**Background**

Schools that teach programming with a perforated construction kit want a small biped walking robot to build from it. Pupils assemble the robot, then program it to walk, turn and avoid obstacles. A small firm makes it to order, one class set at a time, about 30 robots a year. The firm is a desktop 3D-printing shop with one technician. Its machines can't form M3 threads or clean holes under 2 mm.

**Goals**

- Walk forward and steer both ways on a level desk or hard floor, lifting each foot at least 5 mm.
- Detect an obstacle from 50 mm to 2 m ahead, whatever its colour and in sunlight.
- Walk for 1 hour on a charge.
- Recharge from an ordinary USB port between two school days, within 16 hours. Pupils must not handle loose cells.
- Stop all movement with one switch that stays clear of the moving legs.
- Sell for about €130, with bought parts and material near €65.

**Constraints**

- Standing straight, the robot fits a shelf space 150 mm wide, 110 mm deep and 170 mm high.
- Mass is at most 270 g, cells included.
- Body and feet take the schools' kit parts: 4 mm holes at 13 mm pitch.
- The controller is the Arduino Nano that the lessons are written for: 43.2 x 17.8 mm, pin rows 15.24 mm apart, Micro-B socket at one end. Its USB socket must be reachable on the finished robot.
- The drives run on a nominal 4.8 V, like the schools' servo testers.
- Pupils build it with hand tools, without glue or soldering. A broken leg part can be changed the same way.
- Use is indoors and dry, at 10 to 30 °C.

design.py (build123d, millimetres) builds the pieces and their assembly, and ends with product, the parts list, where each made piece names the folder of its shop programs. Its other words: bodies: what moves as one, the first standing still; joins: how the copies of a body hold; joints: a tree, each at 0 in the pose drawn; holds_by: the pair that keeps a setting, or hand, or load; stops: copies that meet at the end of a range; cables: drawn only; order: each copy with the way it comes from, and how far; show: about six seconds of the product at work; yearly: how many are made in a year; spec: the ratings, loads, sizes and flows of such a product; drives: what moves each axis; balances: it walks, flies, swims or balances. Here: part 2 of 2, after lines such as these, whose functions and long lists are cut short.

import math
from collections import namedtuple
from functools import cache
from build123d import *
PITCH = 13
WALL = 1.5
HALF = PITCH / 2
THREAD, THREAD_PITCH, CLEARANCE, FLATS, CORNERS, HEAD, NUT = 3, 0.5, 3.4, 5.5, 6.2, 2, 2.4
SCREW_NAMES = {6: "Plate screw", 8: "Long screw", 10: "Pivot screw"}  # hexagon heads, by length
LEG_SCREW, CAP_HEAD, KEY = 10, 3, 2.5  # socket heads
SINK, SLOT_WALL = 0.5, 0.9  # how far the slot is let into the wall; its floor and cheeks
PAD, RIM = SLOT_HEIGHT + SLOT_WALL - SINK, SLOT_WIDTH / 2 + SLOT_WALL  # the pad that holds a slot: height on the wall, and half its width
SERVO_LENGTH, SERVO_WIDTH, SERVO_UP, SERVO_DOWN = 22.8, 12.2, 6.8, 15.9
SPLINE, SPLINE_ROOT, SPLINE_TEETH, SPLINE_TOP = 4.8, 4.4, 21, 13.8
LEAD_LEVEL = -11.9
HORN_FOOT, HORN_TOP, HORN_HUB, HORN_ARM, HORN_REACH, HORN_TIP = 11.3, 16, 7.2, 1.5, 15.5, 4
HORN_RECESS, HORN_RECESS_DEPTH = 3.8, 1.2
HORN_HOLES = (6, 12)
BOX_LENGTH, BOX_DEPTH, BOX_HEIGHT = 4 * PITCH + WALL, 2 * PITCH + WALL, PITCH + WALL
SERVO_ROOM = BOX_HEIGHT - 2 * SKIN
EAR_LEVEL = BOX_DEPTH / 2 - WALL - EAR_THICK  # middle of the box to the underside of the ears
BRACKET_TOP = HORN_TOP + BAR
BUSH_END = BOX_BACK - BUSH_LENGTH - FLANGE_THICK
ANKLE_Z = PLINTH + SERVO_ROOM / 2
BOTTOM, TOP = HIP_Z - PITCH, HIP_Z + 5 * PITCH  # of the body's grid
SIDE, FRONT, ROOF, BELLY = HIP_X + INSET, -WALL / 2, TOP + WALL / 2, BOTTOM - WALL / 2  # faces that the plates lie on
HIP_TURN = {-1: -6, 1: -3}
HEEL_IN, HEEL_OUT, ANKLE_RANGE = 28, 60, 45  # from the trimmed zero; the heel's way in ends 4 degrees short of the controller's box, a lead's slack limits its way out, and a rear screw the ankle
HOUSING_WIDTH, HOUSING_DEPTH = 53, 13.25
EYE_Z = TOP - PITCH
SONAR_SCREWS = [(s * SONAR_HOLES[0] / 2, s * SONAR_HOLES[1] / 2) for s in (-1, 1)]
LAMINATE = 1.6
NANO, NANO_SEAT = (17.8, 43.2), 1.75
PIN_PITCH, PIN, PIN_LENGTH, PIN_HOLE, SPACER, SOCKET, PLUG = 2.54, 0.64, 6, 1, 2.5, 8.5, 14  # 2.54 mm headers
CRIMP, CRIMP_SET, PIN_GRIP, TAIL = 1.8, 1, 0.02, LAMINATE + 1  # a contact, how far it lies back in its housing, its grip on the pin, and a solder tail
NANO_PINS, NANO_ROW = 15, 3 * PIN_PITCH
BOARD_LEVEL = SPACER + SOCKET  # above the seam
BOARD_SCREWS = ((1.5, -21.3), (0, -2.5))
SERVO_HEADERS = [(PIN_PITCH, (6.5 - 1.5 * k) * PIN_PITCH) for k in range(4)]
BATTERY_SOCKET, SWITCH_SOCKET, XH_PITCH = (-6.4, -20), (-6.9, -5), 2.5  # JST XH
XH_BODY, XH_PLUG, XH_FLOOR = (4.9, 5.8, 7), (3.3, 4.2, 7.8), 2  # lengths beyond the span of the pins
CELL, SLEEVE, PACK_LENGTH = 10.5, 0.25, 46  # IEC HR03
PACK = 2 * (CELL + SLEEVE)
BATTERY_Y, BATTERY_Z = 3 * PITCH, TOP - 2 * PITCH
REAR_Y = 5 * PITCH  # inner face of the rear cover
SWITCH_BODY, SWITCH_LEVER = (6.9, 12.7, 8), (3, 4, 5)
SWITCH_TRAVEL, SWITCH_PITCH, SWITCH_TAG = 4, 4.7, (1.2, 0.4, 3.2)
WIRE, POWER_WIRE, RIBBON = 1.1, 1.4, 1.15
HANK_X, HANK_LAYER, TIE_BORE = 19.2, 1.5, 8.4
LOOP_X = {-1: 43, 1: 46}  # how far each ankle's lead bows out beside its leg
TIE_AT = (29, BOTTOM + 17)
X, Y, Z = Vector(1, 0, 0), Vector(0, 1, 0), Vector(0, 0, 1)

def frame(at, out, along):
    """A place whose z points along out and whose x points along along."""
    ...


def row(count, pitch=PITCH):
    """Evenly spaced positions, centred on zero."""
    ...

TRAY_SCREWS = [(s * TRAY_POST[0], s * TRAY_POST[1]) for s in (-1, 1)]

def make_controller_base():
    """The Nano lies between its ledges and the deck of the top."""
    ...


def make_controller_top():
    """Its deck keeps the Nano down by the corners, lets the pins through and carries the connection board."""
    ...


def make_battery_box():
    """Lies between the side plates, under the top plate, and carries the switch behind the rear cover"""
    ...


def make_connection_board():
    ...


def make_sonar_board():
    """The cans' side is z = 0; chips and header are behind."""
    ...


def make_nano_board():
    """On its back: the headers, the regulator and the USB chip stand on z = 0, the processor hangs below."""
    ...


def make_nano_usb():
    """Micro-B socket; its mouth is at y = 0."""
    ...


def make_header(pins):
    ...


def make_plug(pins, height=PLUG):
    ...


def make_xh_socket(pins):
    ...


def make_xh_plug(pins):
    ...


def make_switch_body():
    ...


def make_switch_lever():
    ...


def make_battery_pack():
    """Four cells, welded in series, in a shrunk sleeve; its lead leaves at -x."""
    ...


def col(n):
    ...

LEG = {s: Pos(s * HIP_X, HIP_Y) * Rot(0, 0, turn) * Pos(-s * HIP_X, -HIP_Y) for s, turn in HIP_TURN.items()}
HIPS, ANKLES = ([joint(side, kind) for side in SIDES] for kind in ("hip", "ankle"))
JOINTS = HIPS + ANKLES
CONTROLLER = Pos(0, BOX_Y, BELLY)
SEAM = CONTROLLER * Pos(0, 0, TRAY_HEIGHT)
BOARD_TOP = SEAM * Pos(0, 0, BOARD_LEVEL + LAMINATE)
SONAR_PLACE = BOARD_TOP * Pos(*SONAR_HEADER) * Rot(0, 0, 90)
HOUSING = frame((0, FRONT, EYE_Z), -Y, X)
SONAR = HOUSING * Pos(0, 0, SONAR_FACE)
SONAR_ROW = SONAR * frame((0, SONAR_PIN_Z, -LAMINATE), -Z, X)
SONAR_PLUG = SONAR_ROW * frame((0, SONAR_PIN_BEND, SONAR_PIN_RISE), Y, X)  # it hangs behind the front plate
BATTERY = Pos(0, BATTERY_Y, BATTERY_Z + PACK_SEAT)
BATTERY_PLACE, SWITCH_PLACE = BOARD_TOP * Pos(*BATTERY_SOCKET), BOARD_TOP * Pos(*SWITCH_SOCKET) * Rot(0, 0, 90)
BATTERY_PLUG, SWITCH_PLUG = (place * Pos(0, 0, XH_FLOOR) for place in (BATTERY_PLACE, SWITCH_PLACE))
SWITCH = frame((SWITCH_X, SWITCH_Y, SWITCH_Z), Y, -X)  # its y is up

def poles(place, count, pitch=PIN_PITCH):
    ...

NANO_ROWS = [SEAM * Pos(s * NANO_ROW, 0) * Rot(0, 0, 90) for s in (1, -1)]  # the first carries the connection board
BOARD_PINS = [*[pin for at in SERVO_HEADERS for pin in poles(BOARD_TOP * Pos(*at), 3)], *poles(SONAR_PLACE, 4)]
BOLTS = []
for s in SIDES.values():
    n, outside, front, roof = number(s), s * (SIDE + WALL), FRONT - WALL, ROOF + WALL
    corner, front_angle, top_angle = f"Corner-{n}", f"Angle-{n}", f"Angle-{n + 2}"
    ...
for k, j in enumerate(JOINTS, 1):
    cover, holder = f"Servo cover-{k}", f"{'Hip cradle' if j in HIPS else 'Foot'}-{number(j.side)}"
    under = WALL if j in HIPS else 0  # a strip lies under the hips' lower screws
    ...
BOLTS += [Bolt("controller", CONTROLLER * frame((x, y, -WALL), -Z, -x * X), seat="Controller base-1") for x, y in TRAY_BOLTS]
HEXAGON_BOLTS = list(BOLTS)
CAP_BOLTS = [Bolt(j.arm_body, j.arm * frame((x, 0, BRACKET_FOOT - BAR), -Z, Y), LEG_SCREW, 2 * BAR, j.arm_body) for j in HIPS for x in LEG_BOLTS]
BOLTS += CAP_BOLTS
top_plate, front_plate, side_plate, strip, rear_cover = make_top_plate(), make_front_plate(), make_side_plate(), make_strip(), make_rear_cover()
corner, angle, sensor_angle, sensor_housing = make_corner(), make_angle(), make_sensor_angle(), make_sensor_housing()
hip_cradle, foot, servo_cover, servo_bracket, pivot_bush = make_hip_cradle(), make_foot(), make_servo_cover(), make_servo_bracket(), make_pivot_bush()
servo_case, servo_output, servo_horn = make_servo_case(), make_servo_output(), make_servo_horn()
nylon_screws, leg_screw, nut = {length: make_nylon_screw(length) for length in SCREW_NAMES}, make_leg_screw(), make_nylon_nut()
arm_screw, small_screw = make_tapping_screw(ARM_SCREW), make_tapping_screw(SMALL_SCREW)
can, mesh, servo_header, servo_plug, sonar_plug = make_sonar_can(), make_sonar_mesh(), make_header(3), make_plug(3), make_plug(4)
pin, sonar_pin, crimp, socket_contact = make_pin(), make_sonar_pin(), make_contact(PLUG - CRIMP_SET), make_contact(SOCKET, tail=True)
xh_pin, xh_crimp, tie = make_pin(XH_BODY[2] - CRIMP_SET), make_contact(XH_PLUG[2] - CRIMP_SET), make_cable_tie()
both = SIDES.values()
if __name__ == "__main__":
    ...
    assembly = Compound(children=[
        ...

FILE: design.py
        *[frame((s * SIDE, 3.5 * PITCH, EYE_Z), s * X, Y) * side_plate for s in both],  # Side plate
        *[frame((s * SIDE, HALF, BOTTOM + 3 * PITCH), s * X, Z) * strip for s in both],  # Strip
        *[Pos(0, col(c), BELLY - WALL) * strip for c in (1, 4)],  # Strip
        frame((0, REAR_Y, EYE_Z), Y, X) * rear_cover,  # Rear cover-1
        *[frame((s * SIDE, FRONT, ROOF), -Z, Y if s < 0 else -X) * corner for s in both],  # Corner
        *[frame((s * SIDE, FRONT, BOTTOM + 3 * PITCH), -s * X, Y) * angle for s in both],  # Angle
        *[frame((s * SIDE, 4 * PITCH, ROOF), -Z, -s * X) * angle for s in both],  # Angle
        HOUSING * sensor_housing,  # Sensor housing-1
        *[frame((s * HOUSING_WIDTH / 2, FRONT, EYE_Z), -Y, s * X) * sensor_angle for s in both],  # Sensor angle
        *[j.box * Pos(0, 0, -BOX_HEIGHT / 2) * hip_cradle for j in HIPS],  # Hip cradle
        *[j.box * Pos(0, 0, -ANKLE_Z) * foot for j in ANKLES],  # Foot
        *[j.box * frame((0, 0, -SERVO_ROOM / 2), Z, j.side * X) * servo_cover for j in JOINTS],  # Servo cover
        *[j.arm * servo_bracket for j in JOINTS],  # Servo bracket
        *[j.case * Pos(0, 0, BUSH_END) * pivot_bush for j in JOINTS],  # Pivot bush
        CONTROLLER * make_controller_base(),  # Controller base-1
        SEAM * make_controller_top(),  # Controller top-1
        Pos(0, BATTERY_Y, BATTERY_Z) * make_battery_box(),  # Battery box-1
        SEAM * Pos(0, 0, BOARD_LEVEL) * make_connection_board(),  # Connection board-1
        *[j.case * servo_case for j in JOINTS],  # Servo case
        *[j.arm * servo_output for j in JOINTS],  # Servo output
        *[j.arm * servo_horn for j in JOINTS],  # Servo horn
        SONAR * make_sonar_board(),  # Range finder board-1
        *[SONAR * Pos(s * PITCH, 0) * can for s in both],  # Range finder can
        *[SONAR * Pos(s * PITCH, 0) * mesh for s in both],  # Range finder mesh
        *[at * sonar_pin for at in poles(SONAR_ROW, 4)],  # Range finder pin
        SEAM * make_nano_board(),  # Nano-1
        *[at * pin for place in NANO_ROWS for at in poles(place, NANO_PINS)],  # Nano pin
        SEAM * Pos(0, NANO[1] / 2 + 1.3, -LAMINATE) * make_nano_usb(),  # Nano USB socket-1
        NANO_ROWS[0] * Pos(0, 0, SPACER) * make_plug(NANO_PINS, SOCKET),  # Board socket-1
        *[at * Pos(0, 0, SPACER) * socket_contact for at in poles(NANO_ROWS[0], NANO_PINS)],  # Socket contact
        *[BOARD_TOP * Pos(*at) * servo_header for at in SERVO_HEADERS],  # Servo header
        *[BOARD_TOP * Pos(*at, SPACER) * servo_plug for at in SERVO_HEADERS],  # Servo plug
        SONAR_PLACE * make_header(4),  # Sensor header-1
        *[place * sonar_plug for place in (SONAR_PLACE * Pos(0, 0, SPACER), SONAR_PLUG)],  # Sensor plug
        *[at * pin for at in BOARD_PINS],  # Header pin
        *[at * Pos(0, 0, SPACER) * crimp for at in BOARD_PINS],  # Plug contact
        *[at * crimp for at in poles(SONAR_PLUG, 4)],  # Plug contact
        BATTERY_PLACE * make_xh_socket(2),  # Battery socket-1
        *[at * xh_pin for at in poles(BATTERY_PLACE, 2, XH_PITCH)],  # Battery socket pin
        BATTERY_PLUG * make_xh_plug(2),  # Battery plug-1
        *[at * xh_crimp for at in poles(BATTERY_PLUG, 2, XH_PITCH)],  # Battery plug contact
        SWITCH_PLACE * make_xh_socket(3),  # Switch socket-1
        *[at * xh_pin for at in poles(SWITCH_PLACE, 3, XH_PITCH)],  # Switch socket pin
        SWITCH_PLUG * make_xh_plug(3),  # Switch plug-1
        *[at * xh_crimp for at in poles(SWITCH_PLUG, 3, XH_PITCH)],  # Switch plug contact
        SWITCH * make_switch_body(),  # Switch body-1
        SWITCH * Pos(0, -SWITCH_TRAVEL / 2, SWITCH_BODY[2] - 1) * make_switch_lever(),  # Switch lever-1
        BATTERY * make_battery_pack(),  # Battery pack-1
        *[frame((s * HANK_X, *TIE_AT), Z - Y, Y + Z) * tie for s in both],  # Cable tie
        *[b.place * nylon_screws[6] for b in HEXAGON_BOLTS if b.length == 6],  # Plate screw
        *[b.place * nylon_screws[8] for b in HEXAGON_BOLTS if b.length == 8],  # Long screw
        *[b.place * nylon_screws[10] for b in HEXAGON_BOLTS if b.length == 10],  # Pivot screw
        *[b.place * leg_screw for b in CAP_BOLTS],  # Leg screw
        *[b.place * Pos(0, 0, (SINK if b.seat else 0) - b.grip - NUT) * nut for b in BOLTS],  # Nut
        *[j.arm * Pos(x, 0, BRACKET_TOP) * arm_screw for j in JOINTS for x in HORN_HOLES],  # Arm screw
        *[j.arm * Pos(0, 0, HORN_TOP - HORN_RECESS_DEPTH) * small_screw for j in JOINTS],  # Small screw
        *[SONAR * frame((x, y, -LAMINATE), -Z, X) * small_screw for x, y in SONAR_SCREWS],  # Small screw
        *[SEAM * Pos(*at, WALL) * small_screw for at in TRAY_SCREWS],  # Small screw
        *[BOARD_TOP * Pos(*at) * small_screw for at in BOARD_SCREWS],  # Small screw
    ])


# Leads

def spot(place, *point):
    return (place * Pos(*point)).position


def heading(place, way=Z):
    return spot(place, *way) - place.position


def ribbon(corners, first, last, colours, d=WIRE, pitch=RIBBON):
    """Wires side by side on a smooth curve inside the polygon corners, a list of (body, point). first and last: from one wire to the next at the two ends."""
    legs = list(zip(corners, corners[1:]))
    ways = [(q - p).normalized() for (_, p), (_, q) in legs]
    stations = [corners[0], *[(body, (p + q) / 2) for (_, p), (body, q) in legs[1:-1]], corners[-1]]
    across = [first.normalized()]
    for a, b in zip(ways, ways[1:]):
        across.append(across[-1] - (a + b) * (across[-1].dot(b) / (1 + a.dot(b))))
    twist = math.degrees(math.atan2(across[-1].cross(last).dot(ways[-1]), across[-1].dot(last)))
    steps = [w.rotate(Axis((0, 0, 0), way), twist * k / (len(ways) - 1)) * pitch for k, (w, way) in enumerate(zip(across, ways))]
    for end, beside, step in ((0, 1, first), (-1, -2, last)):  # the wires fan out to their terminals
        steps[end], steps[beside] = step, steps[beside] * (1 + step.length / pitch) / 2
    return [{"d": d, "finish": colour, "through": [[body, tuple(p + step * k), tuple(way)] for (body, p), step, way in zip(stations, steps, ways)]}
            for k, colour in zip(row(len(colours), 1), colours)]


def servo_lead(j, header):
    """From a servo through its cover's window to its plug, about 250 long. An ankle's goes once round the leg and through the tie; a hip's spare length is the hank."""
    s = j.side
    in_box = lambda x, y, z: (j.case_body, spot(j.box, -s * x, y, z))
    on_leg = lambda x, y, z: (j.arm_body, spot(LEG[s], s * x, y, z))
    on_body = lambda x, y, z: ("body", Vector(s * x, y, BOTTOM + z))
    in_hank = lambda x, down, layer: on_body(HANK_X + x, TIE_AT[0] + down + layer * HANK_LAYER, TIE_AT[1] - BOTTOM - down + layer * HANK_LAYER)
    exit_y = -EAR_LEVEL - LEAD_LEVEL
    route = [in_box(SERVO_LENGTH / 2 - 1, exit_y, 0)]
    route += [in_box(18, exit_y, 0)] if s > 0 else [in_box(15.5, exit_y, 0), in_box(20, -4.5, 3)]
    if j in HIPS:
        route += [in_box(19, 3.5, 14), on_body(19, 8.5, 21)] if s > 0 else [in_box(20, -5, 13.5)]
        route += [on_body(20, 7.5, 30.5), on_body(20, 16, 34)]
        turn = [(1, -4), (1, 4), (4.6, 8), (4.6, 14.5), (-4.6, 14.5), (-4.6, 8), (-1, 4), (-1, -4)]
        route += [*[in_hank(*at, 1) for at in turn], in_hank(-4.6, -7.5, 0.5), in_hank(-4.6, -14, -0.5), in_hank(4.3, -14, -1), in_hank(4.3, -7.5, -1), *[in_hank(*at, -1) for at in turn]]
        route += [on_body(17.5, 20, 28), on_body(15, 20, 47)]
    else:
        route += [in_box(19, 5, 15)] if s > 0 else [in_box(20.5, -4, 14)]
        route += [on_leg(18, 44, 33), on_leg(20, 59.5, 37), on_leg(42, 59.5, 38), on_leg(42.5, 45, 43), on_leg(19, 43, 45), on_leg(19, 26, 44), on_leg(LOOP_X[s], 26, 43), on_leg(LOOP_X[s], 36, 65)]
        route += [on_body(HANK_X, 35.5, -5), on_body(HANK_X, 36, 10), in_hank(0, -5.5, 0), on_body(15, 23, 47)]
    plug = spot(BOARD_TOP, *header, SPACER + PLUG - CRIMP_SET)
    route += [("body", plug + Z * 8), ("body", plug)]
    return ribbon(route, heading(j.box) * RIBBON, X * PIN_PITCH, ["brown plastic", "red plastic", "orange plastic"])


def sensor_lead():
    """Four jumpers of 100, whose loop stands in the head, so that the housing lifts out with its plug on."""
    start, end = spot(SONAR_PLUG, 0, 0, PLUG - CRIMP_SET), spot(SONAR_PLACE, 0, 0, SPACER + PLUG - CRIMP_SET)
    low, high, rise_y = start.Z - 7, ROOF - 3, 11
    route = [start, *[Vector(*p) for p in ((0, start.Y, low), (0, rise_y, low), (0, rise_y, low + 11), (0, 8, high - 14), (0, 8, high), (2, end.Y, high), (end.X, end.Y, high - 14))], end + Z * 8, end]
    return ribbon([("body", p) for p in route], X * PIN_PITCH, Y * PIN_PITCH, ["red plastic", "yellow plastic", "green plastic", "black plastic"])


def battery_lead():
    """About 80 long; it is unplugged from above, in front of the battery box."""
    start, end = spot(BATTERY, 1 - PACK_LENGTH / 2, 0, PACK / 2), spot(BATTERY_PLUG, 0, 0, XH_PLUG[2] - CRIMP_SET)
    route = [start, start - X * 9, Vector(-31, 22, start.Z), Vector(-29, 9, EYE_Z), Vector(-12, 8, EYE_Z - 3), Vector(end.X, end.Y, BATTERY_Z), end + Z * 8, end]
    return ribbon([("body", p) for p in route], Z * POWER_WIRE, X * XH_PITCH, ["red plastic", "black plastic"], POWER_WIRE, POWER_WIRE)


def switch_lead():
    """About 100 long, soldered to the switch's tags and led round the pack: charger, battery and servo rail."""
    start, end = spot(SWITCH, 0, 0, -0.75 * SWITCH_TAG[2]), spot(SWITCH_PLUG, 0, 0, XH_PLUG[2] - CRIMP_SET)
    low = BATTERY_Z + 7
    route = [start, start - X * 8, Vector(-21, start.Y, start.Z - 5), Vector(-30, start.Y, low + 1), Vector(-30, BATTERY_Y, low), Vector(-30, end.Y, low), Vector(-18, end.Y, low), Vector(end.X, end.Y, low - 2), end + Z * 8, end]
    return ribbon([("body", p) for p in route], Z * SWITCH_PITCH, Y * XH_PITCH, ["blue plastic", "red plastic", "white plastic"], POWER_WIRE, POWER_WIRE)


# Order of assembly

def screw_of(b):
    if b in CAP_BOLTS:
        return f"Leg screw-{CAP_BOLTS.index(b) + 1}"
    return f"{SCREW_NAMES[b.length]}-{[a for a in HEXAGON_BOLTS if a.length == b.length].index(b) + 1}"


def nut_of(b):
    return f"Nut-{BOLTS.index(b) + 1}"


def copies(piece, count, first=1):
    return [f"{piece}-{k}" for k in range(first, first + count)]


HEADER_PINS, FINDER_PINS, PLUG_CONTACTS = copies("Header pin", len(BOARD_PINS)), copies("Range finder pin", 4), copies("Plug contact", len(BOARD_PINS) + 4)
SOCKET_CONTACTS, BATTERY_PINS, BATTERY_CONTACTS = copies("Socket contact", NANO_PINS), copies("Battery socket pin", 2), copies("Battery plug contact", 2)
SWITCH_PINS, SWITCH_CONTACTS = copies("Switch socket pin", 3), copies("Switch plug contact", 3)


def put(names, way=None, travel=40):
    step = {"put": [names] if isinstance(names, str) else list(names)}
    return step if way is None else {**step, "from": tuple(way), "travel": travel}


def aside(name, steps, way, travel=60):
    """Builds a group on the bench and brings it in."""
    return [{"group": name, "steps": steps}, put(f"@{name}", way, travel)]


def nut_in(b):
    """Laid into the well and pushed past the neck; the housing's slots are open at the rim."""
    slide = heading(b.place, X)
    if b.job == "housing":
        return put(nut_of(b), slide, PITCH)
    return {**put(nut_of(b)), "path": [tuple(slide * HALF), tuple(-heading(b.place) * (SINK + PAD + 1))]}


def with_nuts(copy):
    """A piece, and its captive nuts clicked in."""
    return [put(copy), *[nut_in(b) for b in BOLTS if b.seat == copy]]


def bolted(*jobs):
    """The screws of those jobs. A nut without a slot lies in the open, and is held to its screw's tip."""
    steps = []
    for b in (b for b in BOLTS if b.job in jobs):
        steps.append(put(screw_of(b), heading(b.place), b.length + 2))
        if not b.seat:
            steps.append(put(nut_of(b), -heading(b.place), 4))
    return steps


def servo_in(k, j):
    return put([f"Servo case-{k}", f"Servo output-{k}"], heading(j.box))


def joint_screws(k, j):
    """The horn's three screws and the pivot."""
    out = heading(j.arm)
    return [put([f"Small screw-{k}", *copies("Arm screw", 2, 2 * k - 1)], out, 12), put(f"Pivot bush-{k}", -out, 6), *bolted(f"{j.name} pivot")]


def order():
    """Each servo is run to its middle, 1500 microseconds, on a servo tester before it is laid in, and its horn goes on the tooth nearest to straight, 8.6 degrees off at most.
    At the first start, with the legs clear of the floor, the rest is trimmed out and stored in the Nano: hip brackets parallel to their boxes' sides, both soles along one straightedge."""
    steps = [put("Front plate-1")]
    for k, j in enumerate(HIPS, 1):
        outward = j.side * X
        steps += [*aside(f"{j.name} cover", with_nuts(f"Servo cover-{k}"), Y), *bolted(f"hip cover {k}")]
        steps += aside(f"{j.name} cradle", [*with_nuts(f"Hip cradle-{k}"), put(f"Strip-{k}", outward), *bolted(f"hip cradle {k}"), servo_in(k, j)], outward)
        steps += bolted(f"{j.name} window")
    steps += [put(["Strip-3", "Strip-4"], -Z), *bolted(*[f"{j.name} back" for j in HIPS])]
    for k in (1, 2):
        steps += aside(f"front angle {k}", with_nuts(f"Angle-{k}"), Z)
    steps += bolted("front angles")
    steps += [*aside("controller base", with_nuts("Controller base-1"), Z, 90), *bolted("controller")]
    steps += [put(["Nano-1", "Nano USB socket-1", *copies("Nano pin", 2 * NANO_PINS)], Z, 80), put("Controller top-1", Z, 80), put(copies("Small screw", 2, 7), Z, 80)]
    soldered = [put("Connection board-1"), put(["Board socket-1", *SOCKET_CONTACTS], -Z), put([*copies("Servo header", 4), "Sensor header-1", *HEADER_PINS], Z),
                put(["Battery socket-1", *BATTERY_PINS], Z), put(["Switch socket-1", *SWITCH_PINS], Z)]
    steps += [*aside("connection board", soldered, Z, 80), put(copies("Small screw", 2, 9), Z)]
    for k, j in enumerate(HIPS, 1):
        steps += [put(f"Servo horn-{k}", Z), *aside(f"{j.name} bracket", with_nuts(f"Servo bracket-{k}"), j.side * X), *joint_screws(k, j)]
        steps += [put(f"Servo bracket-{k + 2}", -Z), *bolted(j.arm_body)]
    for k, j in enumerate(ANKLES, 3):
        foot = [*with_nuts(f"Foot-{k - 2}"), servo_in(k, j), *aside(f"{j.name} cover", with_nuts(f"Servo cover-{k}"), Z), *bolted(f"{j.name} window", f"{j.name} back"), put(f"Servo horn-{k}", heading(j.arm))]
        steps += [*aside(j.case_body, foot, -Z), *joint_screws(k, j)]
    steps += [put([*copies("Servo plug", 4), *PLUG_CONTACTS[:-8]], Z), {**put(copies("Cable tie", 2)), "in_place": "tied"}]
    for k in (1, 2):
        steps += aside(f"corner {k}", with_nuts(f"Corner-{k}"), Z)
    finder = ["Range finder board-1", *copies("Range finder can", 2), *copies("Range finder mesh", 2), *FINDER_PINS]
    head = [*with_nuts("Sensor housing-1"), put(finder, Y), put(copies("Small screw", 2, 5), Y), put(["Sensor plug-2", *PLUG_CONTACTS[-4:]], -Z)]
    steps += [*bolted("corners"), put(copies("Sensor angle", 2), -Y), *bolted("sensor angles"), *aside("sensor", head, Z, 40), *bolted("housing"), put(["Sensor plug-1", *PLUG_CONTACTS[-8:-4]], Z)]
    steps += [put("Side plate-1", -X), put("Side plate-2", X), *bolted("side plates"), *aside("battery box", with_nuts("Battery box-1"), Y), *bolted("battery box")]
    steps += [put(["Switch body-1", "Switch lever-1"], Z), put(["Switch plug-1", *SWITCH_CONTACTS], Z), put("Battery pack-1", Z), put(["Battery plug-1", *BATTERY_CONTACTS], Z)]
    for k in (3, 4):
        steps += aside(f"top angle {k}", with_nuts(f"Angle-{k}"), Z)
    steps += [*bolted("top angles"), put("Top plate-1", Z), *bolted("top"), put("Rear cover-1", Y), *bolted("rear cover")]
    return steps


def bodies():
    found = {"body": []}
    for k, j in enumerate(JOINTS, 1):
        found.setdefault(j.arm_body, []).extend([f"Servo output-{k}", f"Servo horn-{k}", f"Servo bracket-{k}", f"Small screw-{k}", *copies("Arm screw", 2, 2 * k - 1)])
        found.setdefault(j.case_body, []).extend([f"Servo case-{k}", f"Servo cover-{k}", f"Pivot bush-{k}", f"Hip cradle-{k}" if j in HIPS else f"Foot-{k - 2}"])
    for b in BOLTS:
        found[b.body] += [screw_of(b), nut_of(b)]
    return {**found, "switch": ["Switch lever-1"]}


def pose(hips, right_ankle, left_ankle, seconds=0.6):
    """Both hips turned by that angle from straight ahead."""
    return {"move": {**{j.name: hips - HIP_TURN[j.side] for j in HIPS}, "right ankle": right_ankle, "left ankle": left_ankle}, "seconds": seconds}


def stride(side, start, end, seconds=0.7):
    """The other foot pushes the weight over this side's sole, levels off as the body leans further, swings from start to end and sets down."""
    ankles = lambda lean, lift: (-lift, -lean) if side > 0 else (lean, lift)
    return [pose(start, *ankles(*PUSH_OFF), 0.5), pose(start, *ankles(*SWING), 0.3), pose(end, *ankles(*SWING), seconds), pose(end, 0, 0, 0.5)]


def bought(name, material, finish, grams, **more):
    return {"bought": name, "material": material, "finish": finish, "grams": grams, **more}


def thread(male, start, end):
    return [{"male": male, "d": THREAD, "pitch": THREAD_PITCH, "from": [0, 0, start], "to": [0, 0, end]}]


PRINTED = ["Top plate", "Front plate", "Side plate", "Strip", "Rear cover", "Corner", "Angle", "Sensor housing", "Sensor angle", "Hip cradle", "Foot",
           "Servo cover", "Servo bracket", "Pivot bush", "Controller base", "Controller top", "Battery box"]
WHITE = "#f4f3ee plastic"
SERVO = "hobby servo micro 9 g, plastic gears, 0.15 N m, 4.8 V 0.7 A, 250 mm lead"
FINDER = "ultrasonic range finder module HC-SR04, 5 V 15 mA"
ARDUINO = "Arduino Nano controller module, ATmega328P, 5 V 30 mA, Micro-B USB"
HEADER = "pin header, single row, 2.54 mm pitch, straight, snapped to length, 3 A"
FEMALE_HEADER = "pin header, female 1x15, 2.54 mm pitch, 8.5 mm high, 3 A"
CRIMP_PLUG = "crimp plug, single row, 2.54 mm pitch, 3 A"
XH_SOCKET, XH_HOUSING = "JST XH board socket B{}B-XH-A, keyed, 3 A", "JST XH plug XHP-{}, keyed, 3 A"
SLIDE_SWITCH = "slide switch SPDT 3 A, 12.7 x 6.9, 4 mm travel, lever 4, solder tags"
STRIDE, PUSH_OFF, SWING = 25, (12, 36), (16, 24)  # degrees: the hips; the standing and the free ankle

product = {
    "name": "Biped robot",
    "yearly": 30,
    "pieces": {
        **{name: {"folder": name.lower().replace(" ", "_"), "material": "PLA", "finish": WHITE} for name in PRINTED},
        "Connection board": {"folder": "connection_board", "material": "FR4", "finish": "#b5651d plastic"},
        "Servo case": bought(SERVO, "PC", "#1b2fa6 plastic", 8.7),
        "Servo output": bought(SERVO, "acetal (POM)", "white plastic", 0.3),
        "Servo horn": bought("servo horn, single arm, 21-tooth 4.8 mm spline", "acetal (POM)", "white plastic", 0.3),
        "Range finder board": bought(FINDER, "FR4", "#17407f plastic", 4.5),
        "Range finder can": bought(FINDER, "aluminium", "aluminium", 1.6),
        "Range finder mesh": bought(FINDER, "ABS", "black plastic", 0.4),
        "Range finder pin": bought(FINDER, "brass C260", "nickel", 0.04),
        "Nano": bought(ARDUINO, "FR4", "#10151f plastic", 4.5),
        "Nano pin": bought(ARDUINO, "brass C260", "nickel", 0.04),
        "Nano USB socket": bought(ARDUINO, "stainless steel 304", "nickel", 0.3),
        "Board socket": bought(FEMALE_HEADER, "PBT-GF30", "black plastic", 0.6),
        "Socket contact": bought(FEMALE_HEADER, "phosphor bronze", "nickel", 0.04),
        "Servo header": bought(HEADER, "PBT-GF30", "black plastic", 0.07),
        "Sensor header": bought(HEADER, "PBT-GF30", "black plastic", 0.09),
        "Header pin": bought(HEADER, "brass C260", "nickel", 0.04),
        "Servo plug": bought(CRIMP_PLUG, "PA6", "black plastic", 0.18),
        "Sensor plug": bought(CRIMP_PLUG, "PA6", "black plastic", 0.24),
        "Plug contact": bought(CRIMP_PLUG, "phosphor bronze", "nickel", 0.08),
        "Battery socket": bought(XH_SOCKET.format(2), "PA6", "white plastic", 0.2),
        "Battery socket pin": bought(XH_SOCKET.format(2), "brass C260", "nickel", 0.03),
        "Battery plug": bought(XH_HOUSING.format(2), "PA6", "white plastic", 0.2),
        "Battery plug contact": bought(XH_HOUSING.format(2), "phosphor bronze", "nickel", 0.06),
        "Switch socket": bought(XH_SOCKET.format(3), "PA6", "white plastic", 0.25),
        "Switch socket pin": bought(XH_SOCKET.format(3), "brass C260", "nickel", 0.03),
        "Switch plug": bought(XH_HOUSING.format(3), "PA6", "white plastic", 0.25),
        "Switch plug contact": bought(XH_HOUSING.format(3), "phosphor bronze", "nickel", 0.06),
        "Switch body": bought(SLIDE_SWITCH, "zinc steel", "zinc steel", 1.5),
        "Switch lever": bought(SLIDE_SWITCH, "acetal (POM)", "white plastic", 0.1),
        "Battery pack": bought("NiMH battery pack, 4 welded AAA cells two over two, 4.8 V 0.8 Ah, 46 x 21.5 x 21.5, with lead", "PVC", "white plastic", 49),
        "Cable tie": bought("red nylon tie, 2.5 wide, closed round an 8 mm hank", "PA6", "#a01c1c plastic", 0.15),
        **{name: bought(f"nylon hexagon head screw M3 x {length}, ISO 4017 form", "PA6", WHITE, round(0.06 + 0.007 * length, 2), threads=thread(True, 0, -length)) for length, name in SCREW_NAMES.items()},
        "Leg screw": bought(f"nylon socket head screw M3 x {LEG_SCREW}, ISO 4762 form", "PA6", WHITE, 0.14, threads=thread(True, 0, -LEG_SCREW)),
        "Nut": bought("nylon hexagon nut M3, ISO 4032 form", "PA6", WHITE, 0.05, threads=thread(False, 0, NUT)),
        "Arm screw": {"bought": "TAPPING 2.2x6.5", "finish": "nickel"},
        "Small screw": {"bought": "TAPPING 1.7x5", "finish": "nickel"},
    },
    "bodies": bodies(),
    "joins": [
        *[[part, "Connection board-1", "solder"] for part in [*SOCKET_CONTACTS, *HEADER_PINS, *BATTERY_PINS, *SWITCH_PINS]],
        *[[nut_of(b), b.seat, "snap"] for b in BOLTS if b.seat],
        *[[*pair, "press"] for pair in zip(PLUG_CONTACTS + BATTERY_CONTACTS + SWITCH_CONTACTS + SOCKET_CONTACTS, HEADER_PINS + FINDER_PINS + BATTERY_PINS + SWITCH_PINS + copies("Nano pin", NANO_PINS))],
    ],
    "joints": [
        *[{"name": j.name, "type": "hinge", "on": j.on, "moves": j.moves, "at": tuple(spot(j.arm, 0, 0, SPLINE_TOP)), "axis": [0, 0, 1],
           "range": sorted(j.side * angle - HIP_TURN[j.side] for angle in (HEEL_IN, -HEEL_OUT))} for j in HIPS],
        *[{"name": j.name, "type": "hinge", "on": j.on, "moves": j.moves, "at": tuple(spot(j.arm, 0, 0, SPLINE_TOP)), "axis": tuple(-heading(j.arm)),
           "range": [-ANKLE_RANGE, ANKLE_RANGE]} for j in ANKLES],
        {"name": "power switch", "type": "slide", "on": "body", "moves": "switch", "at": tuple(spot(SWITCH, 0, 0, SWITCH_BODY[2])), "axis": [0, 0, 1],
         "range": [0, SWITCH_TRAVEL], "holds_by": ["Switch lever-1", "Switch body-1"]},
    ],
    "stops": [{"joint": "power switch", "at": at, "between": ["Switch lever-1", "Switch body-1"]} for at in (0, SWITCH_TRAVEL)],
    # Peak is the servo's stall and rated a third of it. Walking asks under 0.02 N m of an ankle on average and 0.06 for a moment, and 0.04 of a hip at most.
    "drives": [{"joint": j.name, "by": [f"Servo case-{k}", f"Servo output-{k}"], "rated": 0.05, "peak": 0.15, "speed": 500, "brake": False} for k, j in enumerate(JOINTS, 1)],
    "balances": True,  # it walks; at rest it also stands without power
    # Servo rail: 4.8 V from the NiMH pack by the red and black lead, keyed plug J7, 3 A resettable fuse F1 and the switch on keyed plug J8, which stops all drives; 0.6 A walking, 2.8 A with all four stalled.
    # Nano's VIN: 7.2 V, 50 mA, from the servo rail by the step-up converter U1, so that it holds from a flat pack to a full one.
    # Logic rail: 5 V, 50 mA, from the Nano's own regulator, or from USB; neither reaches the servos.
    # Charger: with the switch off, USB feeds the step-up converter U2, 7.2 V, and R5 the pack: 120 mA when flat, 70 mA when full, which it bears for days; 14 hours a charge, 0.3 A from USB at most.
    # Servos, each with its own driver and potentiometer, 0.7 A, by a brown, red and orange lead: right hip J2 (A0), left hip J3 (A1), right ankle J4 (A2), left ankle J5 (A3).
    # Range finder: logic rail, 15 mA, by four wires on J6; echo to A4, trigger from A5. The Nano plugs into J1. Servo and sensor plugs have no key, as sold.
    "cables": [*[wire for j, header in zip(JOINTS, SERVO_HEADERS) for wire in servo_lead(j, header)], *sensor_lead(), *battery_lead(), *switch_lead()],
    "order": order(),
    "show": [{"move": {"power switch": SWITCH_TRAVEL}, "seconds": 0.3}, pose(0, 0, 0, 0.3),
             *stride(1, 0, -STRIDE), *stride(-1, -STRIDE, STRIDE, 1), *stride(1, STRIDE, 0)],
    "spec": {"grams": 230, "volts": 4.8, "run_hours": 1},
}
